A research group that studies the control of artificial limbs needs a powered left arm for people amputated above the elbow. Its first wearers have lost both arms. They start with this one, and a helper switches it on and fastens it until a right arm follows. The right side of the chest is free to carry straps. The wearer should pick up a drink, bring it to the mouth and put it down upright, and should also hold thin handles and small things.

The residual limb is an oval of 67 by 82 mm. Its end lies 195 mm above the elbow's height. The arm reads six muscle sites, four in front and two behind, and gives feedback by vibration. It is worn indoors, next to sweating skin. The group builds ten a year and repairs them itself.

| Need | Target or limit |
|---|---|
| Driven axes, upper arm to fingertips | 8 |
| Supply, to suit the group's chargers | 14.8 V |
| Load in the hand, upper arm hanging | 1 kg |
| Object to grip | bottle, 65 mm across |
| Short grip on it, at index and thumb pads | 25 N |
| Elbow bend | 0 to at least 120°, within 2 s |
| Hand, open to closed | within 2 s |
| Elbow axis to straight fingertip | 380 to 470 mm |
| Breadth of palm, without thumb | 95 mm at most |
| Everything worn, with battery | 5 kg at most |
| Session on one charge | 2 hours |
| Current lost | the load stays where it is |
| Sweat | kept off the electronics |
| Parts and bought units | 15,000 dollars an arm |

## Design

I start with the bottle. In a grip its centre lies 92 mm beyond the wrist's bending axis and 63 mm toward the palm, so at the worst wrist angle it is 111 mm from that axis. With 239 mm from elbow to wrist, the lever at the elbow is 350 mm, and 1 kg makes 9.81 × 0.35 = 3.4 N m. I expect forearm, wrist and hand to weigh 2.4 kg, centred about 170 mm out, which adds 4.0 N m. The elbow must therefore hold 7.4 N m with the forearm level.

Eight axes have to be shared out. I could give each finger its own motor and leave the wrist stiff, but then a bottle tips on its way from table to mouth. So I take rotation of the upper arm, elbow, wrist rotation and wrist bend, then one drive for the index, one for the other three fingers and two for the thumb.

**195 mm under the limb**

The elbow and its bridge take the first 54 mm above the elbow axis. The upper-arm rotator runs from there to 141 mm, its brake ends at 154, a drive board lies at 158 and the socket's foot rests at 188. A gear motor beside the axis would save height but would rub on the ribs. A frameless motor with a 40 mm stator, in line with a 100 to 1 strain wave gear, stays within 62 mm across. It gives 0.1 × 100 × 0.7 = 7 N m. The output runs on an angular contact pair whose load lines lie 24 mm apart. The arm's moment loads them with about 330 N. A stop ends the turn at 40° inward and 40° outward. With the elbow folded to drink, the thumb would meet the chest shell at 46° inward, and at 61° the forearm would press into the belt. The last 6° leave the thumb about 25 mm of travel, as it lies 240 mm from the rotator's axis. At 20° the bottle is already in front of the chest's middle, so drinking doesn't need more. A raised upper arm would leave room to turn further in, which I give up. The stop doesn't guard against the wrist: bent more than 74° toward the palm, it can still bring the fingertips to the shoulder strap, so the controller must limit the wrist there.

I set the elbow axis 14 mm in front of the rotator's axis. If the two crossed, the forearm would meet the rotator earlier in the fold. The clear lid over the upper forearm board is dished for the same reason.

**An elbow that holds for nothing**

The same motor with 100 to 1 alone would give the elbow 7 N m against a need of 7.4, too little even to hold. I put a 4.67 to 1 planetary stage before a 50 to 1 strain wave gear: 0.1 × 4.67 × 0.9 × 50 × 0.7 = 14.7 N m, and 5000 / 233 = 21 rpm, or 129°/s, of which I use 125. The peak is 20 N m, for seconds only, since the gear is rated at 16.

That torque leaves through the outer cheek. Six M5 screws clamp the gear's cup to it, with about 8 kN each at 8 N m. Friction then holds 6 × 8000 × 0.15 × 0.0095 = 68 N m. Two 3 mm dowels, 26 mm apart, pass the peak to the bridge at 760 N each, or 107 MPa in shear. The bearings at the two cheeks sit 64 mm apart.

To hold the elbow without current I weigh a spring-applied brake against a roller clutch that the load cannot drive. The brake draws 0.15 A at 14.8 V, or 2.2 W, whenever the joint is free, from a budget of about 22 W. The clutch draws nothing and needs no command. Its flats wedge the rollers at 7°, which locks from a friction of 0.06. The upper-arm rotator does get the brake, since 14 mm of height is there for it.

The wrist rotator is a smaller copy with a size 11 gear and the same brake. With its gear's friction alone, a bottle held off its axis may roll when the current fails; the brake gives 0.06 × 100 = 6 N m against 1.6. Wires fill the 5 mm between rotator and boards, so the brake's 14 mm lengthen the forearm and add about 0.5 N m to the elbow's load, and it draws another 2.2 W whenever the joint is free. The wrist bends through a worm: 0.2 × 25 × 0.38 = 1.9 N m, against 1.1 for the bottle and about 0.5 for the hand.

**Four motors in a hand**

A finger needs force and must stay shut without current, so each digit drive is a 16 mm gear motor with a 30 to 1 worm. The worm's lead angle is only 4°. At the current limit it gives 0.23 × 30 × 0.38 = 2.6 N m. On the bottle the index pad moves about 90 mm per radian of the knuckle, so it presses with about 29 N. The thumb pad is 43 mm from its axis and can answer with 60 N, which covers the index and the other three fingers together. A faster worm would give up force and locking; this one turns a digit at 72°/s.

One motor for three fingers must still let them settle on an uneven object. A geared differential would do it, but there is little room at a pitch of 18.5 mm. Instead, the middle finger is driven directly, and ring and little fingers run 6° ahead of it and give way by up to 10° against small coil springs. Crossed steel links bend the outer joints, so nothing has to be tensioned.

**What ten arms a year allow**

The price aim rules out injection moulds and specially made hobs. It is also why one motor serves three joints, and one worm and wheel serve all four digit drives. Round housings are turned from 7075 aluminium, and each motor bearing's seat is bored in one chucking with the bore or spigot that centres it. Cheeks, palm frame and the first two bones of each finger are milled from the same alloy. Most covers, the socket and the chest shell are sintered nylon, which takes curved walls and screw posts without tools. The bronze wheels have their teeth milled one by one, since a hob as small as the worm would have to be specially made. Only the shaped rubber pads need simple press moulds.

The inner socket bears on the frame at its brim and its foot, about 80 mm apart. Counted from the upper arm's axis, 14 mm behind the elbow's, the arm's moment is 7.9 N m, which becomes 99 N at each. An O-ring round the foot makes it a roof over the drive board. A shell on the right flank anchors the chest strap and belt.

The battery, 205 g, rides on the belt and not on the arm. Power and CAN run from board to board in four wires, with free loops at elbow and wrist. The controllers share 6 A, so a busy arm slows down but keeps its torque.

I build the rotators, elbow, flexor and hand as separate units, join them, lay the looms and close the covers; the inner socket and the harness come last. For service, the electrodes pull out, the liner peels out, and two screws then free the inner socket and expose the upper board. Hex keys wind the elbow, the wrist bend and the digits when there is no current.

**Against the brief**

Eight axes, six electrodes, the vibrator and 14.8 V: met. The 1 kg load: met on torque, at 7.4 of 14.7 N m in the elbow and 1.6 of 1.9 in the wrist bend; wrist rotation needs the same 1.6 N m and is rated at 2.5. If the wearer raises the upper arm to level, its rotator sees about 7.9 N m, as the elbow lies 14 mm further out, and that is 13% over its continuous 7. That is a weak spot, and 0.5 N m of it comes with the wrist's brake. It stays open until the joint gets a stronger motor and gear, or the controller limits how long it holds there.

The 65 mm bottle: met, with the index knuckle at 36° and thumb at 42°. Bringing it to the mouth isn't shown: with the upper arm hanging and the elbow at 132°, its cap only reaches about the chest shell's upper edge. How far the limb must be raised has to be worked out. Thin handles and small things: not shown either. The palm has a ridge for handles and the thumb closes on the index's side, but the smallest size each can hold is still to be found. Grip: met at about 29 N, for short grips only; the continuous figure is about 18 N, and wear of the small bronze teeth is to be tested.

Elbow: 0 to 135° as drawn, but 120° is still to be tested with the sleeve that the fold needs. I slow it to a third past 105°, because the fold can trap a finger and has no guard, so 120° takes 105/125 + 15/42 = 1.2 s plus starting. The controller's back-off there is to be tested. If the current fails, the clutch keeps a trapped finger trapped until a hex key winds the elbow back, so before release the fold needs a soft sleeve that keeps fingers out; at 120° about 8 mm is left there, and the sleeve must bunch into that without setting off the back-off, yet not let a finger push it in. Until that is worked out, a guard for the fold is missed, and the model has no sleeve. Hand: met; the thumb is slowest, at 105/72 = 1.5 s.

Elbow to fingertip: met, 239 + 98 + 88 = 425 mm with the hand open; the links keep an open finger curved by about 35°, so it never reaches its full 96 mm. Palm: met, 83 mm. Mass: estimated at 4.35 kg, to be weighed. Session: 3 Ah allows a mean of 1.5 A over two hours, of which the brakes of upper arm and wrist take up to 0.3; to be tested.

Loss of current: met at seven joints, and doubtful at the eighth once the upper arm is raised far. Elbow, wrist bend and digits lock, the wrist rotator's brake holds 6 N m against 1.6, and the upper arm's brake gives 0.06 × 100 = 6 N m before gear friction, which is to be tested with the limb raised. The brief's 1 kg is for a hanging upper arm, where weight hardly turns this joint. At level the load is up to 7.9, so the brake alone holds to 49° from hanging, as 7.9 × sin 49° = 6; beyond that the forearm may sink unless friction holds it. To hold without counting on friction, this joint needs a brake of at least 7.9 / 100 = 0.079 N m.

Sweat: the foot's seal is to be tested. The frame has open windows beside the upper board, so I pack that board's plugs with grease, which is to be tested too. The interface box, right below the front electrodes, is open at the top, the bottom and one side for its plugs, and needs seals there. The hand has no seals, so a spilled drink can get in; its board needs a protective coating, which isn't specified yet. Price: not costed; parts and bought units must be priced and added up against the 15,000 dollars.

Two more limits remain. A fully opposed thumb can meet the wrist rings near the end of wrist flexion, which the controller has to avoid. The elbow is also stiff and has no free swing in walking.

design.py (build123d, millimetres) builds the pieces and their assembly, and ends with product, the parts list, where each made piece names the folder of its shop programs. Its other words: bodies: what moves as one, the first standing still; joins: how the copies of a body hold; joints: a tree, each at 0 in the pose drawn; stops: copies that meet at the end of a range; loops: pins that close a linkage; couples: gears, screws, belts and cables; order: each copy with the way it comes from, and how far; show: about six seconds of the product at work; stands: false if it is held, hung or bolted down; mounted: what a wall, door or bench holds; yearly: how many are made in a year; spec: the ratings, loads, sizes and flows of such a product; drives: what moves each axis; tools: tool points with their payload; harnesses: wires and cables with their ends, holds and runs, cut to length. Part 1 of 5:

FILE: design.py
"""Powered left above-elbow prosthetic arm with eight driven axes, on its socket and chest harness."""
from contextlib import contextmanager
from math import acos, asin, atan2, cos, degrees, dist, hypot, pi, radians, sin, sqrt, tan
from types import SimpleNamespace as Sizes

from build123d import *


# ---- Skeleton and pose
ELBOW_HEIGHT, LEAN_BACK, LEAN_IN = 158, 17, 19
ELBOW_AHEAD = 14  # the elbow's axis lies in front of the humeral axis
FOREARM_L = 239
ARM_HEADING, ELBOW_BEND, WRIST_ROLL, WRIST_BACK = -134, 132, -7, 10.8
KNUCKLE_BEND, THUMB_ACROSS, THUMB_BEND = 36, 90, 42

# ---- Screws and fits: every screw in metal goes in with medium thread locker
PITCH = {2: 0.4, 2.5: 0.45, 3: 0.5, 4: 0.7, 5: 0.8}
CLEAR = {2: 2.2, 2.5: 2.7, 3: 3.4, 4: 4.5, 5: 5.5}
HEAD = {2: 3.8, 2.5: 4.5, 3: 5.5, 4: 7, 5: 8.5}
COUNTERBORE = {2: 4.2, 2.5: 5, 3: 6}
KEY = {2: 1.5, 2.5: 2, 3: 2.5, 4: 3, 5: 4}
LEAD_IN, SLIP, PRESS, PRINT_PLAY = 0.3, 0.04, 0.01, 0.3
INSERT_D, INSERT_L = 4, 4

# ---- Strain wave sets, bearings (bore, outside, width) and the frameless motor
GEAR_11 = Sizes(size=11, ratio=100, torque=5, od=40, w=5, pcd=35, n=6, hole=2.9, screw=2.5, low=-17.2, pd=27.94, boss=17.5, boss_t=2.4, bore=7,
                boss_pcd=12.5, boss_hole=2.4, boss_screw=2, screw_l=8, top=8.6, hub=12.5, shaft=5, set=2, grams=(24, 10, 16))
GEAR_14 = Sizes(size=14, ratio=100, torque=7.8, od=50, w=6, pcd=44, n=6, hole=3.5, screw=3, low=-18.5, pd=35.56, boss=23, boss_t=3, bore=11,
                boss_pcd=17, boss_hole=3.5, boss_screw=3, screw_l=10, top=10, hub=14.6, shaft=6, set=3, grams=(45, 18, 27))
GEAR_17 = Sizes(size=17, ratio=50, torque=16, od=60, w=6.5, pcd=54, n=12, hole=3.5, screw=3, low=-21.4, pd=43.18, boss=27.2, boss_t=3.6, bore=10,
                boss_pcd=19, boss_hole=5.5, boss_screw=5, screw_l=12, top=11.1, hub=18.8, shaft=8, set=3, grams=(75, 30, 45))
CUP_WASHER_T, CUP_DOWEL_PCD, CUP_DOWEL_L, SHAFT_FLAT, SHAFT_THREAD_L = 1, 21.5, 4.5, 0.5, 6
ROTOR_BEARING, OUTPUT_BEARING, OUTER_BEARING, INNER_BEARING, FLEXOR_BEARING = (8, 16, 5), (30, 42, 7), (50, 65, 7), (45, 58, 7), (8, 16, 5)
STATOR_D, STATOR_BORE, STACK_L, WINDING_L, ROTOR_D, ROTOR_BORE, ROTOR_L = 40, 25.5, 8, 3.6, 24.7, 17, 12
# The motor's heights count from its mounting face.
MOTOR_D, MOTOR_L, MOTOR_FLANGE_D, MOTOR_PCD, MOTOR_CLOCK = 45, 26.4, 53, 49, 15
SHIELD_T, MOTOR_FLANGE_Z, STACK_Z, REAR_BEARING_Z, MOTOR_FLOOR_Z = 2, 4.5, 9.6, 20, 24.4
LEAD_HOLE, LEAD_R, LEAD_SIDE_HOLE, LEAD_SIDE_Z, LEAD_SIDE_AT = 5, 16, 8, 8.6, 165
MOTOR_BODY_D, MOTOR_SHOULDER_Z, MOTOR_BOSS_D, MOTOR_FLUTE_D, WAVE_WASHER_H = 47.5, 18.4, 26, 6.4, 0.6
BRAKE_D, BRAKE_L, BRAKE_PCD, BRAKE_BORE, BRAKE_HUB, BRAKE_FOOT, MOTOR_CAP = 26, 14, 22, 5, (10, 6), 4, (53.6, 3)
RELEASE_KEY, RELEASE_KEY_L, RELEASE_HOLE = 3, 4, 5

# ---- Rotators: heights count from the circular spline's seat
BEARING_TOP, CARRIER_END, CLAMP_END, MOUNT_FACE = -22, -36, -40, -41.5
CLAMP_D, CLAMP_PCD, HUB_PCD, HUB_PILOT, RACE_SHOULDER, RACE_LIP = 59, 51, 22, 12, 33, 39
TRACK_R, TRACK_W, TRACK_T, TRACK_TAIL = 21.5, 3.6, 0.5, 33
HUMERAL = Sizes(name="Humeral", gear=GEAR_14, d=62, motor_z=13, seat=100.5, mount_end=-46.5, wiper=-90, swing=(-159, -79))  # 40 inward, short of the chest shell, and 40 outward
PRONATOR = Sizes(name="Wrist", gear=GEAR_11, d=59, motor_z=10.5, seat=138, mount_end=-45.5, wiper=-135, swing=(-90, 90))
STOP_AT, STOP_SLOT, RACE_NIP, DOWEL_D = 180, (3.4, 3), 0.02, 3
SHIM_T, SHIM_PLAY = 0.8, 0.2  # each shim is ground to suit its measured bearing pair, which may be 0.24 narrower
SHIM_SEAT = CARRIER_END + SHIM_T
WRIST_RIM, WRIST_CUP_D, WRIST_VENT, WRIST_VENT_AT = -57, 54, (16, 3), (128, -52.5)
ADAPTER_TOP, ADAPTER_BORE, ADAPTER_FLAT, ADAPTER_FLAT_Z = 40.5, 54, 30, 25.5
ADAPTER_NOTCH = (10, 4)
ADAPTER_GROOVE_Z, SPANNER_HOLE = 9, (3, 3)
POCKET, CARRIER_THREAD_L = (10, 3), 5
BAND_D, BAND_Z, BAND_H, BAND_NOTCH, BAND_LUG, BAND_LUG_AT = 69, 115, 24, 11, (9, 7, 4), -12

# ---- Elbow: heights count inward along its axis from the circular spline's seat
ELBOW_D, ELBOW_MID, BARREL_ENDS, BARREL_BORE = 70, 8.3, (-21.2, 42.4), 62
OUTER_CHEEK, INNER_CHEEK, CHEEK_TOP, CHEEK_ROUND = (-27.2, -22.2), (43.9, 51.9), (-27, 11, 53.5), 3
OUTER_BEARING_Z, ELBOW_TRACK_R, ELBOW_TAIL, ELBOW_TAIL_AT = -20, 33, 24, -75
BRIDGE_X, BRIDGE_Z, CHEEK_SCREWS = (-29, 3.5), (39, 54), ((-21, 45), (-3, 45))
CHEEK_DOWELS, CHEEK_DOWEL_L, CHEEK_HUB_D, CHEEK_HUB_H = ((-25, 41.7), (0.3, 49.2)), 5, 29, 2
ELBOW_FOLD, LEDGE_Z, STOP_LUG, STOP_LUG_H, STOP_LUG_ROUND, STOP_PLAY = 135, -7, (37, 53), 5.5, 3.2, 0.5  # the lug's sides and its play in degrees
PAD_X, PAD_W, PAD_PILOT, PAD_SCREWS, PAD_WIRE, PAD_WIRE_D = 37, 44, 16, (16, 12), (20, 7), 10
SUN, PLANET, RING, PLANET_M, PLANET_W, PLANET_Z = 18, 24, 66, 0.5, 4, 20.3
PLANET_R = PLANET_M * (SUN + PLANET) / 2
ELBOW_MOTOR_Z, CLUTCH_Z, CLUTCH_W, CLUTCH_D, CLUTCH_BORE, CARRIER_Z, CARRIER_T = 25.5, 13, 4, 32, 25, 17.2, 3
CLUTCH_FLANGE_Z, PLANET_CARRIER_D, PLANET_BORE = 10, 28, 3.03
ROLLER_D, ROLLER_AT, WEDGE, LOBE_W, DOG_D, DOG_L, DOG_GAP = 3, 12.5, 7, 7, (15.6, 23.4), 3.5, 9
ROLLER_R = (CLUTCH_BORE - ROLLER_D) / 2
CAM_FLAT = ROLLER_R * cos(radians(WEDGE)) - ROLLER_D / 2  # the wedge locks at a friction of 0.06
# The elbow is stiff: it has no spring between its reducer and its cheek

# ---- Forearm: lengths count from the elbow's axis
TUBE_D, TUBE_BORE, TUBE_FLOOR, TUBE_END, TUBE_SCREW_X = 57.5, 53.4, 41, 151, 145
WINDOW_X, WINDOW_AT = (44, 100), 20
TRAY_X, TRAY_UP, TRAY_POST, TRAY_SCREW = 62, -1, 4, 10
COVER_X, COVER_W, COVER_DEEP, COVER_EDGE, COVER_SCREW_X, COVER_SCREW_ANGLE, COVER_SEAT = (38, 150), 61, 32, 9, (50, 106), 58, 1.8
LID_T, LID_LAP, LID_HALF, LID_DIP, LID_SCREW, LID_NOTCHES = 1.5, 2, 25.4, (50.3, 25.3), (130, 75), (63, 87)
DRIVE_BOARD, DRIVE_HOLES, BOARD_T, BOARD_CORNER, BOARD_HOLE = (40, 42), (16.5, 17.5), 1.6, 3, 2.4
DRIVE_PLUGS = {"J1": (9, 9), "J2": (9, -9), "J3": (2, 0), "J4": (-5, 17), "J5": (5, 17), "J6": (-16, 8), "J7": (-16, -0.5)}

# ---- Worm drives: x runs along the worm from the wheel's axis, y toward the worm
HAND_WORM = Sizes(name="Finger", m=0.6, teeth=30, d=8.4, wheel_w=5, axle=5, bore=4.97, key=1.5, shaft=3, hub=6.8, wall=-14, end=6.5, set_x=-9.5,
                  motor_d=16, motor_l=42, pilot=8, pcd=12)
WRIST_WORM = Sizes(name="Flexor", m=0.8, teeth=25, d=9.6, wheel_w=7, axle=8, bore=8, key=2, shaft=4, hub=7.4, wall=-11.5, end=7, set_x=-8.5,
                   motor_d=22, motor_l=39, pilot=10, pcd=17)
MOTOR_WALL_T, GEARMOTOR_SHAFT_L, BUSH_FLANGE, BUSH_L, WORM_BORE_L, BACKLASH = 4, 12, 0.8, 3, 8, 0.06
WORM_KEY_L, WHEEL_HUB_D, WHEEL_HUB_END, WHEEL_PIN_Z, FLEXOR_PIN_D = 2, 16, 9.5, 6.5, 2.5

# ---- Wrist and hand: x toward the fingers, y to the back of the hand, z to the thumb's side
FLEXOR_FOOT = PRONATOR.seat - PRONATOR.mount_end - FOREARM_L
FLEXOR_IN, FLEXOR_OUT, FLEXOR_Y, FLEXOR_SCREWS, FOOT_T = 11.5, 16.5, (-10, 22), (6, 20), 4
WORM_CAP_Y, WORM_CAP_T, CAP_DOWEL_Y, WRIST_SENSOR_W, WRIST_SENSOR_HUB = (9, 20), 6, 11.3, 16, 11
YOKE_IN, YOKE_OUT, YOKE_X, YOKE_R, YOKE_SCREWS = 18, 24, (27, 32), 9, (-11, 0, 11)
# Shell rows: x, y0, y1, z0, z1, fullness.
WRIST_ROWS = [(-43.6, -29, 29, -29, 29, 2), (-28, -26.3, 29, -33, 33, 2.4), (-12, -26, 29, -36, 36, 2.8), (3, -26.3, 28.5, -37, 37, 3)]
NOSE_R, NOSE_W, SHELL_T, WRIST_SCREW_X = 25.8, 66, 1.6, -22
HAND_ROWS = [(27.5, -22, 19, -35, 36, 3.2), (45, -25.8, 22.5, -40, 41, 3.8), (62, -25, 23.5, -41, 42, 3.6), (79.9, -21, 22.5, -41, 41.5, 3.2)]
HAND_SEAM, HAND_SCREW_Y, PALM_SCREWS = -9, -5, ((35.3, -20), (35.3, 20), (76.5, -13), (76.5, 13))
DECK_X, DECK_Y, DECK_W, LUG_W, RIB_W, RIB_Y = (32, 80), (-5, -1), 62, 72, 6.6, -13
PLATE_LIP, LIP_SCREWS = (72, -17), (-22, 0, 22)
PLATE_STEP, HAND_VENT, HAND_VENT_D = (1.2, 1), (55, 13), 3
HAND_BOARD, HAND_BOARD_AT, HAND_HOLES = (44, 31), (56, 2, -15.5), ((-19, -12.5), (19, 12.5))
HAND_PLUGS = {"J1": (-5.9, 12.5), "J2": (-18.9, -1), "J3": (-8, -12), "J4": (3, -12), "J5": (7.8, 12), "J6": (17.5, 0)}
KNUCKLE_X, KNUCKLE_Y, FINGER_PITCH = 98, -6, 18.5
FINGER_Z = {name: (1.5 - k) * FINGER_PITCH for k, name in enumerate(("index", "middle", "ring", "little"))}
MOUNT_IN, MOUNT_OUT, MOUNT_R, MOUNT_BASE, MOUNT_ROOF, MOUNT_TOP, MOUNT_SCREWS = 5.3, 9.1, 8, -10.5, 7.4, 19.5, ((2, 7.1), (-4, -7.1))
MOUNT_CROWN = 6
KNUCKLE_BUSH_D, KNUCKLE_BUSH_L, WORM_ROOM_D, DRIVE_PIN_R, PIN_D, PIVOT_D, DOWEL_OUT = 6.5, 4, 10, 6.4, 2, 2.5, 2.5
PIN_PRESS, PIN_PLAY, BUSH_PRESS, BUSH_PLAY = 0.02, 0.03, 0.04, 0.03  # ISO 8734 m6 pins in reamed holes; a turned bush is reamed again once pressed
PIN_M6, PIN_SEAT, PIVOT_SEAT, DOWEL_HOLE = PIN_D + PRESS, PIN_D, PIVOT_D - PIN_PRESS, PIN_D + PIN_PLAY
CROSS_PIN_D, CROSS_PIN_AT, PIN_NOTCH, WHEEL_SLOT_END = 2, 60, (5.4, 3.6), 10.2
DISC_D, DISC_SLOT, DISC_STOP_AT, DISC_PIN_AT, DISC_LEAD, DISC_GIVE, DISC_LEVER, DISC_SEAT, DISC_HORN = 19, 2.05, -30, 110, 6, 10, 5.6, 4.7, 4
FINGER_SPRING = Sizes(wire=0.8, outer=4.5, active_coils=6, free_length=11, fitted_length=9)  # 27 N as fitted, 41 N at the stop
FINGER = Sizes(name="Finger", first=38, second=30, tip=28, first_link=40.1, second_link=32.5)
LITTLE = Sizes(name="Little finger", first=32, second=24, tip=25, first_link=35.9, second_link=26.3)
FINGER_W, FORK_IN, TONGUE, FINGER_R, FORK_R, BONE_H, BONE_ROUND = 16.4, 5.2, 3.8, 7.2, 7.6, 16, 3
BONE_FLUTE, BONE_PANEL, BONE_RECESS = 4, 8, 0.8
LINK_Z, LINK_T, LINK_W, LINK_WALL = 3.9, 1.2, 2.5, 1.25
PIN_MOUNT, PIN_SECOND, PIN_FIRST, PIN_TIP = (5.6, 13), (10.5, -29), (3.6, 20), (7, -42)  # link pins as (radius, angle) about their joint
# A fingertip's lengths count from its end. Its rubber pad is what lies under the seat's line, and so is the thumb's.
TIP_ROOT, TIP_GRIP = 8.8, (-12, -7.2)
TIP_ROWS = [(-20, -7.4, 7.4, -8, 8, 3), (*TIP_GRIP, 6.8, -7.8, 7.8, 2.8), (-5, -6.6, 5, -6.8, 6.8, 2.5), (-1.5, -4.8, 2.6, -4.7, 4.7, 2.2), (0, -2.6, 0.2, -2, 2, 2)]
TIP_SEAT = [(-15, -12), (-15, -4.6), (-6, -3.6, 4), (1, 4), (1, -12)]
PAD_T, PALM_PAD, PALM_PAD_AT, PALM_PAD_SLOPE = 1.5, (10, 58), (74.7, -30), 19
THUMB_AT, THUMB_OFFSET, THUMB_BASE_W, THUMB_REACH = (48, -26.4, 29), (26.5, 14.3), 10.2, 105
THUMB_GRIP = (-43, -4.2)
THUMB_ROWS = [(-76, 4, 12, -4, 4, 2), (-72, -1.5, 19, -8.2, 8.2, 2.3), (-62, -4.2, 23.4, -10.3, 10.3, 2.6), (*THUMB_GRIP, 23.6, -10.6, 10.6, 2.9),
              (-31, -4.8, 23.6, -11, 11, 3.2), (HAND_WORM.wall - MOTOR_WALL_T, -8.5, 23.6, -11.5, 11.5, 4)]
THUMB_BONE_END, THUMB_BONE_Y, THUMB_BONE_W, THUMB_BONE_SCREWS, THUMB_WALL = -33, (-2.2, 0.8), 11, (-27, 2.8), 2
THUMB_FLAT, FORCE_SENSOR_T, FORCE_SENSOR_W, FORCE_LEAD_X, THUMB_WIRE_Y, PLATE_EDGE_SCREW = -1.4, 0.4, 8, -41, 3.4, 5
THUMB_SEAT = [(-35, -12), (-35, THUMB_FLAT), (-66.5, THUMB_FLAT, 6), (-78, THUMB_FLAT + 18), (-78, -12)]
WING_X, WING_Z, WING_H, WING_SCREWS = 1, (-16.7, -9.3), 10, (-14, -3.5)  # the opposition plate's second foot
BOTTLE_D, BOTTLE_H, BOTTLE_LOW, CAP_D, CAP_H, CAP_ROUND = 65, 168, -76, 42, 20, 4

# ---- Socket: heights count from the elbow along the humeral axis, angles from the wearer's left
SOCKET_R, SOCKET_X, SOCKET_T, SOCKET_TOP = 50, -8, 4, 284
SOCKET_ROWS = [(141, 0, 29.5), (165, -2, 36.5), (192, -5, 43.5), (218, SOCKET_X, SOCKET_R)]  # height, middle, radius
INNER_T, LINER_T, SOCKET_BOARD_Z, LIMB_TURN, LIMB_KEY_Z = 2, 2, 158, 14, 262
# The limb's oval as (height, half width, half depth): its end, its parallel part and the flared brim
LIMB_OVAL = (37.5, 45.2)
LIMB_PARTS = [[(191, 12, 15), (196, 23, 28), (210, 33.6, 40.5), (230, *LIMB_OVAL)], [(230, *LIMB_OVAL), (SOCKET_TOP, *LIMB_OVAL)],
              [(SOCKET_TOP, *LIMB_OVAL), (SOCKET_TOP + 3, 38.2, 45.9), (SOCKET_TOP + 6, 40.4, 48.1)]]
REAR_WING_AT, REAR_WING_R, REAR_WING_T, REAR_ELECTRODES = (-22, 49.5, 312), 22, 4, (90, 118)
ANCHOR_T, ANCHOR_BAR, ANCHOR_SLOT, ANCHOR_RIM, ANCHOR_POSTS_AT, ANCHOR_POST_L = 2, 5, (4, 27), 4, (-14, 7), 5
# The inner socket's foot plugs the frame above the humeral board; what collects on it runs out between two windows
FOOT_D, FOOT_Z, FOOT_PLAY, FOOT_LEDGE, FOOT_NECK, DRAIN_AT, DRAIN = 70, (188, 193.5), 0.2, 2, [(60, 194.5), (66, 210)], 155, (8, 3)
FOOT_SEAL, SEAL_GROOVE = (66, 2), (66.8, 2.5)  # O-ring 66 x 2, squeezed by a fifth
SWITCH_R, SWITCH_ANGLE, SWITCH_Z, SWITCH_POD, CONE_WINDOWS = 43, 35, 178, (26, 19, 18), (-145, -85, -25, 95)
POST_D, POST_L, POST_HEAD, POST_ANGLES, POST_Z, POST_SEAT_R = 4, 12, (9, 0.8), (20, 200), 275, 36.6
LIMB_RIB, LIMB_RIB_R, ELECTRODE_BUSH_D, REFERENCE_D, CONTACT_PLAY, CONTACT_GRIP = (16, 18, 6), 41.5, 6, 3, 1, 0.4
STRUT_W, STRUT_T, STRUT_Z, STRUT_KNEE, STRUT_L, STRUT_SPLAY, STRUT_FIRST, STRUT_SCREW_Z, STRUT_HOLE = 11, 2, 126.2, 141.5, 48, 22, -115, 132, 42
BRACKET_Z, BRACKET_W, BRACKET_T, BRACKET_WRAP, BRACKET_KNEE, BRACKET_TAIL = 274, 22, 2, 150, 32, 44
BRACKET_HOLE_D, BRACKET_HOLES, BRACKET_SCREWS = 6, (-36.7, 0, 20), (-20, 45)
TAIL_HOLE_D, TAIL_HOLES = 2.5, ((-46, 282), (-49, 271))
BAR_Z, BAR_W, BAR_FLAT, BAR_END, BAR_SCREW, BAR_HOLE_D, BAR_HOLES = 278.5, 10, 13, -48, -72, 5, (-85, -60, -52)
STRIP_ANGLE, STRIP_Z, STRIP_W, STRIP_SCREWS, STRIP_HOLES = -115, (191, 262), 10, (226, 256), (234, 241, 248)
FITTING_D, FITTING_L, FITTING_Z, FITTING_ANGLES, ELECTRODE_D, ELECTRODE_GAP = 12, 21, 241, (-99, -84, -69, -54), 4, 13
CHAIN_R, CHAIN_LINK, CHAIN_T, CHAIN_STEM, CHAIN_SPUR, CHAIN_PEG = 56, 7.5, 5, 7, 4.6, 3.6
CHAIN_AT = [(-97, 259.5), (-83.5, 260.5), (-70, 261.5), (-56.5, 263)]
CHAIN_RISER = [(-40, 275), (-41, 290), (-46, 301)]
VIBRATOR_D, VIBRATOR_L, VIBRATOR_AT, VIBRATOR_COLLAR = 14, 22, (-44, 214), 18
BLUE_PAD_AT, BLUE_PAD, BLUE_PAD_SUNK = (-161.5, 243), (28, 33), 16
BOX, BOX_AT, BOX_T, BOX_BOARD_Z = (36, 44, 11), (-6, -50, 196), 1.5, 6
INTERFACE_BOARD, INTERFACE_HOLES = (32, 40), ((-12.5, 8), (12.5, -16.5))
INTERFACE_PLUGS = {**{f"J{k + 1}": (7 * k - 10.5, 16.6) for k in range(4)}, "J5": (12.6, -8), "J6": (0, -16.6), "J7": (12.6, 7.5)}
TIE_MOUNT, TIE_LOW, TIE_HIGH, STRUT_TIE = (9, 8), 4, 8.5, 22
CLIP_D, CLIP_W, CLIP_T, CLIP_SCREW, CLIP_END, WING_CLIP = 4, 8, 1, 8, 12, (1, 276)

# ---- Harness
WEBBING_T, NARROW, MEDIUM, WIDE = 1.5, 25, 45, 50
TORSO_AT, TORSO_R, TORSO_FLAT, BELT_Z, SASH_SLANT, SASH_ASIDE, HANGER_SLANT = (-238, 165), 130, 38, 209, 20, 14, 31
BELT_END_ANGLE, BELT_TAIL, BELT_RIVET_ANGLE, BELT_RIVET_Z, DROP_X, DROP_L = 152, 4, 146, 14, -42, 230
SHELL_WALL, SHELL_SHOULDER, SHELL_WINDOW = 2.5, (348, 450, 98), (-142, 300, 42, 52)  # window: angle, height, half axes
SHELL_BEAD = (4, 1.5)
SHELL_EDGE = [(-140, 140), (-30, 186), (-36, 308), (-18, 376), (-76, 388), (-92, 436), (-140, 436)]
BUCKLE, BUCKLE_BAR, BUCKLE_T, RIVET_D = (31, 21), 2.5, 1.5, 4
LOOP_L, TAB_L, TAB_TAIL, HOOK_W, HOOK_L = 12, 25, 8, 20, 5.5
CLASP_STRAP, CLASP_W, CLASP_H, CLASP_L, CLASP_SOCKET, CLASP_SLOT, CLASP_BAR, CLASP_WALL, CLASP_RING = WIDE, 57, 10, 78, 51, 4.6, 5, 1.8, 9  # side-release buckle, 350 N
CLASP_ANGLE, BELT_TAB_ANGLE = -132, -170
BATTERY, HOLDER_T, HOLDER_ANGLE, HOLDER_RIVET_Z, HOLDER_SADDLE = (74, 19, 68), 2, 21, 12, 6
FLANK_PAD_T, FLANK_PAD_H, FLANK_PAD_ARC, FLANK_PAD_HOLE = 5, 80, 42, 8
KEEPER_W, KEEPER_ANGLE, KEEPER_ASIDE, KEEPER_Z = 12, 66, -2, -17
LATCH_W, LATCH_T, LATCH_L, LATCH_BARB, LATCH_GUARD = 7, 4, 30, 1.4, 16  # 6 N frees the pack
EJECTOR = Sizes(wire=0.6, outer=10, active_coils=4, free_length=26, fitted_length=10)  # 5 N lifts it by 10

UP, DOWN = (Align.CENTER, Align.CENTER, Align.MIN), (Align.CENTER, Align.CENTER, Align.MAX)
X, Y, Z = Vector(1, 0, 0), Vector(0, 1, 0), Vector(0, 0, 1)


# ---- Places
def at(x, y, z, way=Z, along=None):
    """A place whose own Z points that way."""
    return Location(Plane((x, y, z), x_dir=along, z_dir=way))


def polar(r, angle):
    return r * cos(radians(angle)), r * sin(radians(angle))


def bolt_circle(d, z, count=6, start=0, way=Z):
    return [at(*polar(d / 2, start + 360 * k / count), z, way) for k in range(count)]


def radial(r, angle, z):
    """A place on a round wall: Z points outward, Y up."""
    return Rot(0, 0, angle) * at(r, 0, z, X, Y)


def on_socket(angle, z, off=0):
    return Pos(SOCKET_X, 0, 0) * radial(SOCKET_R + off, angle, z)


def lifted(places, by):
    return [p * Pos(0, 0, by) for p in places]


def corners(a, b):
    return [(i * a, j * b) for i in (1, -1) for j in (1, -1)]


def point(place, x=0, y=0, z=0):
    return (place * Pos(x, y, z)).position


def heading(place, way=Z):
    return point(place, *way) - place.position


def centres(w):
    """From a worm's axis to its wheel's."""
    return (w.d + w.m * w.teeth) / 2


SOCKET = Pos(0, 0, ELBOW_HEIGHT) * Rot(-LEAN_BACK, 0, 0) * Rot(0, -LEAN_IN, 0)
UPPER = SOCKET * Rot(0, 0, ARM_HEADING)
ELBOW = UPPER * Pos(ELBOW_AHEAD, 0, 0)
FORE = ELBOW * Rot(0, 90 - ELBOW_BEND, 0)
WRIST = FORE * Pos(FOREARM_L, 0, 0) * Rot(WRIST_ROLL, 0, 0)
HAND = WRIST * Rot(0, 0, WRIST_BACK)
CHEEKS, BARREL = (link * Pos(0, ELBOW_MID, 0) * Rot(90, 0, 0) for link in (ELBOW, FORE))
TUBE = FORE * Rot(0, 90, 0)
TAIL_END = (SOCKET_X - BRACKET_KNEE - BRACKET_TAIL * cos(radians(LEAN_IN)), BRACKET_Z + BRACKET_TAIL * sin(radians(LEAN_IN)))
CHEST = SOCKET * Pos(TAIL_END[0], -SOCKET_R - BRACKET_T, TAIL_END[1]) * Rot(0, LEAN_IN, 0)  # at the bracket's rivet
TORSO = Pos(*TORSO_AT, 0) * Rot(0, 0, -degrees(asin(tan(radians(SASH_SLANT)) * tan(radians(LEAN_BACK)))))
FLANK = TORSO * Pos(-TORSO_FLAT, 0, 0)


# ---- Features
def chamfered(section):
    """(radius, z) corners of a half section given as (diameter, z) or (diameter, z, chamfer)."""
    spots, out = [Vector(s[0] / 2, s[1]) for s in section], []
    for k, (s, p) in enumerate(zip(section, spots)):
        out += [p + (q - p).normalized() * s[2] for q in (spots[k - 1], spots[(k + 1) % len(spots)])] if len(s) > 2 else [p]
    return [(p.X, p.Y) for p in out]


def turned(section, mode=Mode.ADD):
    with BuildSketch(Plane.XZ) as half:
        with BuildLine():
            Polyline(*chamfered(section), close=True)
        make_face()
    revolve(half.sketch.faces(), Axis.Z, mode=mode)


def ring_section(bore, d, z0, z1, edge=0):
    return [(*p, edge) if edge and p[0] else p for p in ((bore, z0), (d, z0), (d, z1), (bore, z1))]


def block(x, y, z, mode=Mode.ADD, r=0, along=Axis.Z):
    """A box between pairs of limits, with the edges along one axis rounded."""
    x, y, z = sorted(x), sorted(y), sorted(z)
    box = Solid.make_box(x[1] - x[0], y[1] - y[0], z[1] - z[0], Plane((x[0], y[0], z[0])))
    add(box.fillet(r, box.edges().filter_by(along)) if r else box, mode=mode)


def both(half):
    return -half, half


def holes(places, d, depth, mode=Mode.SUBTRACT):
    with Locations(*places):
        Cylinder(d / 2, depth, align=DOWN, mode=mode)


def bosses(places, d, depth):
    holes(places, d, depth, Mode.ADD)


def tapped(places, d, depth):
    """Blind threads, with the tap drill three pitches deeper."""
    holes(places, d, depth)
    holes(places, d - PITCH[d], depth + 3 * PITCH[d])


def reamed(places, d, depth):
    """Blind seats for pins, with the drill a little deeper."""
    holes(places, d, depth)
    holes(places, round(d - 0.2, 1), depth + 1.2)


def counterbored(places, d, through, sunk):
    holes(places, CLEAR[d], through)
    holes(places, COUNTERBORE[d], sunk)


def outline(spots, plane=Plane.XY):
    """A face through corners (x, y) or (x, y, radius)."""
    with BuildSketch(plane) as face:
        with BuildLine():
            Polyline(*[s[:2] for s in spots], close=True)
        make_face()
        for s in spots:
            if len(s) > 2:
                fillet(face.vertices().sort_by_distance((*s[:2], 0))[0], s[2])
    return face.sketch


def slab(spots, z0, z1, mode=Mode.ADD, plane=Plane.XY):
    extrude(outline(spots, plane.offset(z0)), z1 - z0, dir=plane.z_dir, mode=mode)


def arc(r, start, end):
    return Edge.make_three_point_arc(*(polar(r, angle) for angle in (start, (start + end) / 2, end)))


def sector(r, start, end):
    """The corners of a wedge between two angles."""
    return [(0, 0), *(polar(r, angle) for angle in (start, (start + end) / 2, end))]


def rod(a, b, d, mode=Mode.ADD):
    a, b = Vector(a), Vector(b)
    holes([at(*b, b - a)], d, (b - a).length, mode)


def oval(x, y0, y1, z0, z1, n, wall=0):
    """A shell's outline across X; n is 2 for an ellipse, more for a fuller one."""
    def reach(a):
        return (abs(cos(a)) ** n + abs(sin(a)) ** n) ** (-1 / n)
    turns = [2 * pi * (k + 0.5) / 32 for k in range(32)]
    return Wire([Edge.make_spline([Vector(x, (y0 + y1) / 2 + ((y1 - y0) / 2 - wall) * reach(a) * cos(a),
                                          (z0 + z1) / 2 + ((z1 - z0) / 2 - wall) * reach(a) * sin(a)) for a in turns], periodic=True, parameters=list(range(33)))])


def skin(rows, wall=0, past=(0, 0)):
    """A smooth solid through rows; with wall, the room inside, which runs past the two ends."""
    rows = [(rows[0][0] - past[0], *rows[0][1:]), *rows[1:-1], (rows[-1][0] + past[1], *rows[-1][1:])]
    return Solid.make_loft([oval(*row, wall) for row in rows])


def gear_face(m, teeth, backlash=BACKLASH, above=1, below=1.25):
    """Involute teeth of 20 degrees, the first on +X."""
    r, angle = m * teeth / 2, radians(20)
    base, root, tip = r * cos(angle), r - below * m, r + above * m
    start = max(base, root)

    def flank(radius, side, k):
        roll = acos(min(base / radius, 1))
        half = (pi * m / 2 - backlash) / (2 * r) + tan(angle) - angle - tan(roll) + roll
        return Vector(*polar(radius, 360 * k / teeth + side * degrees(half)))
    edges = []
    for k in range(teeth):
        for side in (-1, 1):
            edges.append(Edge.make_three_point_arc(*(flank(v, side, k) for v in (start, (start + tip) / 2, tip))))
            if root < start:
                edges.append(Edge.make_line(flank(root, side, k), flank(start, side, k)))
        edges += [Edge.make_line(flank(tip, -1, k), flank(tip, 1, k)), Edge.make_line(flank(root, 1, k), flank(root, -1, k + 1))]
    return Face(Wire(edges))


def d_face(d):
    """A bore with a flat toward -X."""
    with BuildSketch() as bore:
        Circle(d / 2)
        with Locations((SHAFT_FLAT - d, 0)):
            Rectangle(d, d, mode=Mode.SUBTRACT)
    return bore.face()


def cross_holes(places, d, length):
    """Holes for cross pins, to both sides of their places."""
    holes(lifted(places, length / 2), d, length)


def bends_of(path):
    """For each inner corner (x, y, radius) of a strip's middle line: where its arc starts and ends, and its turn in degrees."""
    out = []
    for a, b, c in zip(path, path[1:], path[2:]):
        corner = Vector(*b[:2])
        u, v = (corner - Vector(*a[:2])).normalized(), (Vector(*c[:2]) - corner).normalized()
        turn = atan2(u.cross(v).Z, u.dot(v))
        out.append((corner - u * b[2] * tan(abs(turn) / 2), corner + v * b[2] * tan(abs(turn) / 2), degrees(turn), u, v))
    return out


def strip(path, t, width):
    """Webbing or sheet bent along a middle line in XY, its width about z = 0."""
    first, second, before, last = (Vector(*path[k][:2]) for k in (0, 1, -2, -1))
    edges, ends = [], []
    for side in both(t / 2):
        here = first + Z.cross((second - first).normalized()) * side
        ends.append(here)
        for start, end, turn, u, v in bends_of(path):
            edges += [Edge.make_line(here, start + Z.cross(u) * side), Edge.make_tangent_arc(start + Z.cross(u) * side, u, end + Z.cross(v) * side)]
            here = end + Z.cross(v) * side
        ends.append(last + Z.cross((last - before).normalized()) * side)
        edges.append(Edge.make_line(here, ends[-1]))
    extrude(Face(Wire([*edges, Edge.make_line(ends[0], ends[2]), Edge.make_line(ends[1], ends[3])])), width / 2, both=True)


# ---- Standard parts and bought units
def key_socket(flats, top, depth):
    with BuildSketch(Plane.XY.offset(top)) as hexagon:
        RegularPolygon(flats / 2, 6, major_radius=False)
    extrude(hexagon.sketch, -depth, mode=Mode.SUBTRACT)


def make_cap_screw(d, length):
    with BuildPart() as screw:
        turned([(0, -length), (d, -length, 0.12 * d), (d, 0), (HEAD[d], 0), (HEAD[d], d, 0.1 * d), (0, d)])
        key_socket(KEY[d], d, 0.55 * d)
    return screw.part


def make_button_screw(d, length):
    with BuildPart() as screw:
        turned([(0, -length), (d, -length, 0.12 * d), (d, 0), (1.88 * d, 0), (1.88 * d, 0.08 * d), (1.7 * d, 0.25 * d), (0.9 * d, 0.55 * d), (0, 0.55 * d)])
        key_socket(0.62 * d, 0.55 * d, 0.35 * d)
    return screw.part


def make_tapping_screw(d, length):
    with BuildPart() as screw:
        turned([(0, -length), (d, -length, 0.3 * d), (d, 0), (1.85 * d, 0), (1.85 * d, 0.7 * d, 0.3 * d), (0, 0.7 * d)])
        for a, b in ((0.45 * d, 0.1 * d), (0.1 * d, 0.45 * d)):
            block(both(a), both(b), (0.3 * d, d), Mode.SUBTRACT)
    return screw.part


def make_set_screw(d, length):
    with BuildPart() as screw:
        turned([(0, -length), (d, -length, 0.12 * d), (d, 0), (0, 0)])
        key_socket(0.45 * d, 0, 0.39 * length)
    return screw.part


def make_pin(d, length):
    with BuildPart() as pin:
        turned(ring_section(0, d, 0, length, 0.1 * d))
    return pin.part


def make_sleeve(bore, d, length):
    with BuildPart() as sleeve:
        turned(ring_section(bore, d, 0, length))
    return sleeve.part


def coil_spring(s):
    return make_sleeve(s.outer - 2 * s.wire, s.outer, s.fitted_length)


def make_spring_pin(d, length):
    with BuildPart() as pin:
        turned([(0.6 * d, -length / 2), (d, -length / 2, 0.1 * d), (d, length / 2, 0.1 * d), (0.6 * d, length / 2)])
        block((0, d), both(0.04 * d), both(length), Mode.SUBTRACT)
    return pin.part


def make_coiled_pin(d, length):
    with BuildPart() as pin:
        turned([(0.5 * d, -length / 2), (d, -length / 2, 0.1 * d), (d, length / 2, 0.1 * d), (0.5 * d, length / 2)])
    return pin.part


def make_nut():
    with BuildPart() as nut:
        with BuildSketch():
            RegularPolygon(2, 6, major_radius=False)
            Circle(1, mode=Mode.SUBTRACT)
        extrude(amount=1.6)
    return nut.part


def make_insert():
    with BuildPart() as insert:
        turned(ring_section(3, INSERT_D, -INSERT_L, 0))
    return insert.part


def make_rivet(grip):
    with BuildPart() as rivet:
        turned([(0, -grip - 2.4), (7, -grip - 2.4, 1.8), (7, -grip), (RIVET_D, -grip), (RIVET_D, 0), (7, 0), (7, 2.4, 1.8), (0, 2.4)])
    return rivet.part


def raceway(d, w):
    return [(d, 0.3 * w), (d - 1, 0.4 * w), (d - 1, 0.6 * w), (d, 0.7 * w)]


def make_inner_ring(bore, d, w, proud=0):
    land = bore + 0.32 * (d - bore)
    with BuildPart() as ring:
        turned([(bore, 0), (land, 0), *raceway(land, w), (land, w + proud), (bore, w + proud)])
    return ring.part


def make_outer_ring(bore, d, w, flange=0):
    with BuildPart() as ring:
        turned([(bore + 0.34 * (d - bore), 0.3), (bore + 0.7 * (d - bore), 0.3), (bore + 0.7 * (d - bore), 0), (d, 0, 0.2), (d, w, 0.2),
                (bore + 0.7 * (d - bore), w), (bore + 0.7 * (d - bore), w - 0.3), (bore + 0.34 * (d - bore), w - 0.3), *raceway(bore + 0.34 * (d - bore), w)[::-1]])
        if flange:
            turned(ring_section(d - 1, d + 2 * flange, w - flange, w))
    return ring.part


def make_circular_spline(g):
    with BuildPart() as ring:
        turned([(1.002 * g.pd, 0), (g.od, 0, 0.01 * g.od), (g.od, g.w, 0.01 * g.od), (1.002 * g.pd, g.w)])
        holes(bolt_circle(g.pcd, g.w, g.n), g.hole, g.w)
    return ring.part


CUP_DOWELS = bolt_circle(CUP_DOWEL_PCD, GEAR_17.low, 2, 30)


def make_flexspline(g):
    d, t = 0.993 * g.pd, 0.012 * g.pd
    with BuildPart() as cup:
        turned([(g.bore, g.low), (g.boss, g.low), (g.boss, g.low + t / 2), (d - 8 * t, g.low + t / 2), (d - t, g.low + 4 * t), (d - t, -t), (d, 0), (d, g.w),
                (d - 3 * t, g.w), (d - 3 * t, g.low + 4.5 * t), (d - 9 * t, g.low + 1.5 * t), (g.boss, g.low + 1.5 * t), (g.boss, g.low + g.boss_t), (g.bore, g.low + g.boss_t)])
        holes(bolt_circle(g.boss_pcd, g.low + g.boss_t), g.boss_hole, g.boss_t)
        if g is GEAR_17:
            holes(lifted(CUP_DOWELS, g.boss_t), DOWEL_D + PRESS, g.boss_t)
    return cup.part


def make_wave_generator(g):
    face = g.w - 0.3
    with BuildPart() as plug:
        turned([(g.shaft, 0), (0.95 * g.pd, 0), (0.95 * g.pd, face), (0.88 * g.pd, face), (0.88 * g.pd, face - 1), (0.76 * g.pd, face - 1), (0.76 * g.pd, face),
                (g.hub, face), (g.hub, g.top), (g.shaft, g.top, LEAD_IN)])
        holes([radial(g.hub / 2, 0, (g.w + g.top) / 2)], g.set, g.hub / 2)
    return plug.part


def make_stator():
    with BuildPart() as stack:
        turned(ring_section(STATOR_BORE, STATOR_D, -STACK_L / 2, STACK_L / 2, 0.2))
        with PolarLocations(STATOR_BORE / 2, 12):
            Box(2.4, 1.2, STACK_L, mode=Mode.SUBTRACT)
        with PolarLocations(LEAD_R, 12):
            Box(2.6, 2.6, STACK_L, mode=Mode.SUBTRACT)
    return stack.part


def make_windings():
    with BuildPart() as coils:
        for side in (1, -1):
            turned(ring_section(STATOR_BORE + 2.6, STATOR_D - 3, side * STACK_L / 2, side * (STACK_L / 2 + WINDING_L), 0.6))
        with PolarLocations(LEAD_R, 12):
            Box(2.6, 2.6, STACK_L)
        block((13.2, 17), both(7), (STACK_L / 2 + WINDING_L, STACK_L / 2 + WINDING_L + 1.2))  # Hall sensor board
    return coils.part


def make_rotor():
    with BuildPart() as rotor:
        turned(ring_section(ROTOR_BORE, ROTOR_D, -ROTOR_L / 2, ROTOR_L / 2, 0.2))
        with PolarLocations(ROTOR_D / 2, 14):
            Box(3, 0.5, ROTOR_L, mode=Mode.SUBTRACT)
    return rotor.part


def make_brake_body():
    with BuildPart() as body:
        turned(ring_section(BRAKE_HUB[0] + 0.1, BRAKE_D, MOTOR_L, MOTOR_L + BRAKE_L, LEAD_IN))
        turned(ring_section(BRAKE_D - 1, BRAKE_D, MOTOR_L + BRAKE_FOOT + 1, MOTOR_L + BRAKE_FOOT + 1.4), Mode.SUBTRACT)
        counterbored(lifted(BACK_SCREWS, BRAKE_L), 2, BRAKE_L, BRAKE_L - BRAKE_FOOT)
    return body.part


def make_brake_hub():
    with BuildPart() as hub:
        turned(ring_section(0, BRAKE_HUB[0], MOTOR_L, MOTOR_L + BRAKE_HUB[1]))
        extrude(d_face(BRAKE_BORE).rotate(Axis.Z, 180), 2 * MOTOR_L, dir=Z, mode=Mode.SUBTRACT)
    return hub.part


def make_sensor_track(r, tail):
    with BuildPart() as track:
        turned(ring_section(2 * r - TRACK_W, 2 * r + TRACK_W, 0, TRACK_T))
        block((r, tail), both(2.5), (0, TRACK_T))
    return track.part


def make_wiper():
    with BuildPart() as plunger:
        turned([(0, 0), (1.4, 0, 0.4), (1.4, 1), (3, 1), (3, 5), (0, 5)])
        key_socket(1.5, 5, 1.2)
    return plunger.part


def make_wrist_sensor():
    with BuildPart() as case:
        block(both(WRIST_SENSOR_W / 2), both(WRIST_SENSOR_W / 2), (0, 3), r=2)
        Hole(WRIST_SENSOR_HUB / 2 + 0.05)
    return case.part


def make_gear_motor(w):
    with BuildPart() as motor:
        turned([(0, -w.motor_l), (w.motor_d, -w.motor_l, 0.5), (w.motor_d, -20.5), (w.motor_d - 0.6, -20.2), (w.motor_d, -19.9), (w.motor_d, 0, 0.2),
                (w.pilot - SLIP, 0), (w.pilot - SLIP, 0.9), (w.shaft + 0.06, 0.9), (w.shaft + 0.06, -6), (0, -6)])
        holes(bolt_circle(w.pcd, 0, 2, 90), 2, 4)
    return motor.part


def make_gear_motor_shaft(w):
    with BuildPart() as shaft:
        turned(ring_section(0, w.shaft, -5.9, GEARMOTOR_SHAFT_L, 0.2))
        block((w.shaft / 2 - SHAFT_FLAT, w.shaft), both(w.shaft), (MOTOR_WALL_T + 1, GEARMOTOR_SHAFT_L), Mode.SUBTRACT)
    return shaft.part


def make_post(length):
    with BuildPart() as post:
        turned([(3, -length), (POST_D, -length), (POST_D, 0), (POST_HEAD[0], 0), (*POST_HEAD, 0.5), (3, POST_HEAD[1])])
    return post.part


def make_foot_seal():
    """As stretched into its groove."""
    with BuildPart() as ring:
        Torus((SEAL_GROOVE[0] + FOOT_D) / 4, FOOT_SEAL[1] / 2)
    return ring.part


CLIP_CABLE, CLIP_BOLT = Pos(0, 0, CLIP_T + CLIP_D / 2), Pos(CLIP_SCREW, 0, 0)


def make_cable_clip():
    with BuildPart() as clip:
        ends = [point(CLIP_CABLE, 0, y) for y in both(CLIP_W / 2)]
        slab([(0, -CLIP_W / 2), (CLIP_END, -CLIP_W / 2, 3), (CLIP_END, CLIP_W / 2, 3), (0, CLIP_W / 2)], 0, 2 * CLIP_T)
        rod(*ends, CLIP_D + 2 * CLIP_T)
        rod(*ends, CLIP_D, Mode.SUBTRACT)
        holes(lifted([CLIP_BOLT], 2 * CLIP_T), CLEAR[3], 2 * CLIP_T)
    return clip.part


def make_electrode():
    """A cylindrical amplifier whose two contacts, and the reference between them, reach through socket and liner."""
    half = FITTING_L / 2
    with BuildPart() as unit:
        turned([(0, -half), (6, -half, 0.5), (6, 3 - half), (FITTING_D, 3 - half, 0.6), (FITTING_D, 6 - half), (FITTING_D - 1.5, 6.5 - half), (FITTING_D - 1.5, 7.5 - half),
                (FITTING_D, 8 - half), (FITTING_D, half - 2, 0.8), (5, half - 2), (5, half), (0, half)])
        for z in (*both(ELECTRODE_GAP / 2), 0):
            rod((0, 0, z), (-FITTING_D / 2 - SOCKET_T - INNER_T - LINER_T - 1.8, 0, z), ELECTRODE_D if z else REFERENCE_D)
    return unit.part


def make_vibrator():
    half = VIBRATOR_L / 2
    with BuildPart() as unit:
        turned([(0, -half), (VIBRATOR_D, -half, 1), (VIBRATOR_D, half - 4), (VIBRATOR_D - 2, half - 3.5), (VIBRATOR_COLLAR, half - 3, 0.4), (VIBRATOR_COLLAR, half, 1), (0, half)])
    return unit.part


def make_tie_mount(height):
    with BuildPart() as mount:
        Box(*TIE_MOUNT, height, align=UP)
        chamfer(mount.edges().filter_by(Axis.Y).group_by(Axis.Z)[-1], 2)
        block(both(1.6), both(TIE_MOUNT[1]), (height - 3, height - 1.2), Mode.SUBTRACT)
    return mount.part


def make_clasp_socket():
    deep = CLASP_SOCKET - 1.6 * CLASP_BAR - CLASP_SLOT  # the pocket for the prongs
    with BuildPart() as socket:
        with BuildSketch():
            with Locations((-CLASP_SOCKET / 2, 0)):
                RectangleRounded(CLASP_SOCKET, CLASP_W, 0.1 * CLASP_W)
            for side in (-1, 1):  # bays where fingers reach the prongs
                with Locations((-CLASP_RING - 0.45 * (deep - CLASP_RING), side * CLASP_W * 0.62)):
                    Ellipse(0.42 * (deep - CLASP_RING), 0.27 * CLASP_W, mode=Mode.SUBTRACT)
        extrude(amount=CLASP_H)
        with BuildSketch(Plane.XZ):  # side view: thinner towards the strap
            Polygon((0, 0), (0, CLASP_H), (-deep * 0.7, CLASP_H), (-CLASP_SOCKET, 0.72 * CLASP_H), (-CLASP_SOCKET, 0.28 * CLASP_H), (-deep * 0.7, 0), align=None)
        extrude(amount=CLASP_W, both=True, mode=Mode.INTERSECT)
        fillet(socket.faces().sort_by(Axis.Z)[-1].edges() + socket.faces().sort_by(Axis.Z)[0].edges(), 0.06 * CLASP_H)
        with Locations((-deep / 2, 0, CLASP_H / 2)):
            Box(deep, 0.84 * CLASP_W, CLASP_H - 2 * CLASP_WALL, mode=Mode.SUBTRACT)
        with Locations((-CLASP_RING - 0.43 * (deep - CLASP_RING), 0, CLASP_H / 2)):  # the windows at the sides
            Box(0.86 * (deep - CLASP_RING), CLASP_W + 1, CLASP_H - 2 * CLASP_WALL, mode=Mode.SUBTRACT)
        with Locations((-CLASP_SOCKET + CLASP_BAR + CLASP_SLOT / 2, 0)):
            Box(CLASP_SLOT, CLASP_STRAP + 1, 3 * CLASP_H, mode=Mode.SUBTRACT)
    return socket.part


def make_clasp_plug():
    tip, base = CLASP_SOCKET - 1.6 * CLASP_BAR - CLASP_SLOT - 1, CLASP_L - CLASP_SOCKET
    arm, thick = 0.42 * CLASP_W - 0.2, 0.09 * CLASP_W
    with BuildPart() as plug:
        with BuildSketch(Plane.XY.offset(CLASP_WALL + 0.2)):
            for side in (-1, 1):  # prongs, each with a shoulder behind the socket's mouth
                with BuildLine():
                    Polyline((1, side * (arm - thick)), (1, side * arm), (-CLASP_RING - 0.2, side * arm), (-CLASP_RING - 0.2, side * CLASP_W / 2))
                    Spline((-CLASP_RING - 0.2, side * CLASP_W / 2), (-0.5 * (CLASP_RING + tip), side * 0.47 * CLASP_W), (-tip, side * 0.24 * CLASP_W))
                    Polyline((-tip, side * 0.24 * CLASP_W), (-tip, side * 0.17 * CLASP_W), (-0.5 * (CLASP_RING + tip), side * (arm - thick)), (1, side * (arm - thick)))
                make_face()
            with Locations((1 - tip * 0.42, 0)):
                Rectangle(tip * 0.84, 0.12 * CLASP_W)  # the guide between them
        extrude(amount=CLASP_H - 2 * CLASP_WALL - 0.4)
        with BuildSketch(Plane.XZ):  # side view of the half that stays outside
            Polygon((0.1, 0), (0.1, CLASP_H), (0.2 * base, CLASP_H), (base, 0.7 * CLASP_H), (base, 0.3 * CLASP_H), (0.2 * base, 0), align=None)
        extrude(amount=CLASP_W / 2, both=True)
        fillet(plug.edges().group_by(Axis.X)[-1].filter_by(Axis.Z), 0.1 * CLASP_W)
        with Locations(*[(base - CLASP_BAR - CLASP_SLOT / 2 - k * (CLASP_BAR + CLASP_SLOT), 0) for k in (0, 1)]):
            Box(CLASP_SLOT, CLASP_STRAP + 1, 3 * CLASP_H, mode=Mode.SUBTRACT)
    return plug.part

def make_strap_hook():
    """An adjuster whose hook hangs in a strap loop."""
    end, t = -BUCKLE[1] / 2 - HOOK_L, BUCKLE_T
    with BuildPart() as hook:
        add(make_slide_buckle())
        with BuildPart(mode=Mode.PRIVATE) as beak:
            strip([(1 - BUCKLE[1] / 2, t / 2), (end, t / 2, 1.2), (end, -t / 2 - 2.5, 1.2), (end + 4.5, -t / 2 - 2.5)], t, HOOK_W)
        add(beak.part.rotate(Axis.X, 90))
    return hook.part


def make_battery():
    with BuildPart() as pack:
        block(both(BATTERY[0] / 2), both(BATTERY[1] / 2), (0, BATTERY[2]), r=9)
    return pack.part


def make_power_switch():
    with BuildPart() as switch:
        Box(21, 15, 2, align=UP)
        Box(19, 12.7, 11, align=DOWN)
        slab([(-8.3, 2), (8.3, 2), (8.3, 5), (-8.3, 3)], -5, 5, plane=Plane.XZ)
        for x in both(3.5):
            block((x - 0.4, x + 0.4), both(2.4), (-17.1, -11))
    return switch.part


def make_bottle():
    r, neck = BOTTLE_D / 2, CAP_D / 2 - 2
    with BuildPart() as bottle:
        for wall, mode in ((0, Mode.ADD), (1, Mode.SUBTRACT)):
            revolve(outline([(0, wall), (r - wall, wall, 7 - wall), (r - wall, BOTTLE_H - 32, 90 - wall), (neck - wall, BOTTLE_H),
                             (neck - wall, BOTTLE_H + CAP_H - 3), (0, BOTTLE_H + CAP_H - 3)], Plane.XZ).faces(), Axis.Z, mode=mode)
    return bottle.part


def make_bottle_cap():
    with BuildPart() as cap:
        turned([(CAP_D - 4, 0), (CAP_D, 0), (CAP_D - 1, CAP_H), (0, CAP_H), (0, CAP_H - 3), (CAP_D - 4, CAP_H - 3)])
        fillet(cap.edges().group_by(Axis.Z)[-1], CAP_ROUND)
    return cap.part


# ---- The motor that both rotators and the elbow share
def motor_screws(z):
    return bolt_circle(MOTOR_PCD, z, 6, MOTOR_CLOCK)


# The bearings are pressed on the shaft and slide in their seats, where a wave washer preloads them. The elbow's inner bearing slides on the cup's end.
ROTOR_JOURNAL, ROTOR_SEAT, CUP_JOURNAL = ROTOR_BEARING[0] + PRESS / 2, ROTOR_BEARING[1] + PRESS, MOTOR_D - PRESS
WASHER_Z = REAR_BEARING_Z + ROTOR_BEARING[2]
BACK_SCREWS = bolt_circle(BRAKE_PCD, MOTOR_L, 3)
MOTOR_CUP = [(STATOR_D + SLIP, SHIELD_T, LEAD_IN), (MOTOR_FLANGE_D, SHIELD_T, LEAD_IN), (MOTOR_FLANGE_D, MOTOR_FLANGE_Z), (MOTOR_BODY_D, MOTOR_FLANGE_Z), (MOTOR_BODY_D, MOTOR_SHOULDER_Z),
             (CUP_JOURNAL, MOTOR_SHOULDER_Z), (CUP_JOURNAL, MOTOR_L, 0.5), (13.6, MOTOR_L), (13.6, WASHER_Z + WAVE_WASHER_H), (ROTOR_SEAT, WASHER_Z + WAVE_WASHER_H),
             (ROTOR_SEAT, REAR_BEARING_Z, LEAD_IN), (STATOR_D - 2, REAR_BEARING_Z), (STATOR_D - 2, STACK_Z + STACK_L), (STATOR_D + SLIP, STACK_Z + STACK_L)]
END_SHIELD = [(13.6, -1), (STATOR_D - SLIP, -1, LEAD_IN), (STATOR_D - SLIP, 0), (MOTOR_FLANGE_D, 0), (MOTOR_FLANGE_D, SHIELD_T), (STATOR_D, SHIELD_T), (STATOR_D, SHIELD_T + 1, LEAD_IN),
              (20, SHIELD_T + 1), (20, ROTOR_BEARING[2], LEAD_IN), (ROTOR_SEAT, ROTOR_BEARING[2], LEAD_IN), (ROTOR_SEAT, 0), (13.6, 0)]


def make_motor_cup():
    with BuildPart() as cup:
        turned(MOTOR_CUP)
        turned(ring_section(MOTOR_BOSS_D, STATOR_D - 2.4, REAR_BEARING_Z, MOTOR_FLOOR_Z), Mode.SUBTRACT)  # room for the windings
        holes(motor_screws(MOTOR_FLANGE_Z), CLEAR[2], MOTOR_FLANGE_Z)
        holes([at(-LEAD_R, 0, MOTOR_L)], LEAD_HOLE, 3)
        holes([radial(MOTOR_BODY_D / 2, LEAD_SIDE_AT, LEAD_SIDE_Z)], LEAD_SIDE_HOLE, 5)
        holes(bolt_circle(MOTOR_D + 0.1 + MOTOR_FLUTE_D, MOTOR_L, 6, MOTOR_CLOCK), MOTOR_FLUTE_D, MOTOR_L - MOTOR_FLANGE_Z)  # room for the screws' heads
        tapped(BACK_SCREWS, 2, 4.8)
    return cup.part


def make_motor_cap():
    """Closes the elbow motor toward the wearer's flank. Under its plug a hex key turns the rotor, which frees the clutch and winds the elbow without current."""
    d, t = MOTOR_CAP
    with BuildPart() as cap:
        turned(ring_section(0, d, MOTOR_L, MOTOR_L + t))
        fillet(cap.edges().group_by(Axis.Z)[-1], t - 0.6)
        holes(lifted(BACK_SCREWS, t), 2.5, t)
        holes(lifted(BACK_SCREWS, t), 4.4, t - 1)
        Hole(RELEASE_HOLE / 2)
    return cap.part


def make_release_plug():
    d, t = RELEASE_HOLE, MOTOR_CAP[1]
    with BuildPart() as plug:
        turned([(0, -t - 0.8), (d + 0.5, -t - 0.8, 0.5), (d + 0.5, -t), (d, -t), (d, 0), (d + 4, 0), (d + 4, 1, 0.6), (0, 1)])
    return plug.part


def make_end_shield():
    with BuildPart() as shield:
        turned(END_SHIELD)
        holes(motor_screws(SHIELD_T), CLEAR[2], SHIELD_T)
    return shield.part


def shaft_nose(r):
    """Diameter, shoulder and end of a rotor shaft's nose: for a rotator's wave generator, or else for the sun gear."""
    return (r.gear.shaft - 0.02, r.gear.top - r.motor_z, 0.2 - r.motor_z) if r else (4 - SLIP, -1.2, -1.2 - PLANET_W)


def rotor_shaft_section(r=None):
    (d, shoulder, end), journal, w, low = shaft_nose(r), ROTOR_JOURNAL, ROTOR_BEARING[2], STACK_Z + (STACK_L - ROTOR_L) / 2
    brake, tip = BRAKE_BORE - SLIP, MOTOR_L + BRAKE_HUB[1]
    tail = [(journal, MOTOR_L, LEAD_IN), (brake, MOTOR_L), (brake, tip, LEAD_IN), (0, tip)] if r else [(journal, WASHER_Z, LEAD_IN), (0, WASHER_Z)]
    return [(0, end), (d, end, LEAD_IN), (d, shoulder), (journal, shoulder, 0.2), (journal, w), (10.4, w), (10.4, low - 1), (ROTOR_BORE + 2, low - 1), (ROTOR_BORE + 2, low),
            (ROTOR_BORE - SLIP, low), (ROTOR_BORE - SLIP, low + ROTOR_L, LEAD_IN), (10.4, low + ROTOR_L), (10.4, REAR_BEARING_Z), (journal, REAR_BEARING_Z), *tail]


def rotor_shaft(r=None):
    d, shoulder, end = shaft_nose(r)
    with BuildPart() as shaft:
        turned(rotor_shaft_section(r))
        block((d / 2 - SHAFT_FLAT, d), both(d), (end, shoulder), Mode.SUBTRACT)
        if r:
            tapped([at(0, 0, end, -Z)], 2.5, SHAFT_THREAD_L)
        else:
            key_socket(RELEASE_KEY, WASHER_Z, RELEASE_KEY_L)
            holes([at(0, 0, WASHER_Z)], RELEASE_KEY - 0.1, RELEASE_KEY_L + 1)
        if r:
            block((BRAKE_BORE / 2 - SHAFT_FLAT, d), both(d), (MOTOR_L, 2 * MOTOR_L), Mode.SUBTRACT)
    return shaft.part


def make_humeral_rotor_shaft():
    return rotor_shaft(HUMERAL)


def make_wrist_rotor_shaft():
    return rotor_shaft(PRONATOR)


def make_elbow_rotor_shaft():
    return rotor_shaft()


def cup_washer(g):
    with BuildPart() as washer:
        turned(ring_section(g.bore, g.boss, 0, CUP_WASHER_T))
        holes(bolt_circle(g.boss_pcd, CUP_WASHER_T), CLEAR[g.boss_screw], CUP_WASHER_T)
    return washer.part


def make_humeral_cup_washer():
    return cup_washer(GEAR_14)


def make_wrist_cup_washer():
    return cup_washer(GEAR_11)


def make_elbow_cup_washer():
    return cup_washer(GEAR_17)


# ---- Rotators
def vee(d, z):
    """A groove that parts two rings, from below."""
    return [(d, z - 1.4), (d - 1.2, z - 0.3), (d - 1.2, z + 0.3), (d, z + 1.4)]


def carrier_section(r):
    """The output pair slides in and stands proud; clamp ring and mount bottom on shims and nip its rings, which closes the matched preload. Its load lines lie 24 apart."""
    g, bore, shoulder = r.gear, OUTPUT_BEARING[1] + PRESS, BEARING_TOP - RACE_NIP
    cup, step = round(g.pd + 2), r.seat - TUBE_END
    inside = [(g.od, 0), (cup, 0, LEAD_IN), (cup, -11), (RACE_LIP, -12), (RACE_LIP, shoulder), (bore, shoulder), (bore, SHIM_SEAT, LEAD_IN)]
    if r is HUMERAL:
        return [(r.d, SHIM_SEAT, 0.8), *vee(r.d, -12), (r.d, 3, 0.6), (g.od, 3, LEAD_IN), *inside]
    return [(r.d, SHIM_SEAT, 0.5), *vee(r.d, -30), *vee(r.d, -24), (r.d, step, 0.8), (TUBE_BORE - SLIP, step), (TUBE_BORE - SLIP, r.motor_z, LEAD_IN), (g.od, r.motor_z, LEAD_IN), *inside]


CARRIER_POCKETS = [radial(HUMERAL.d / 2, 30 * k, -24) for k in range(12)]
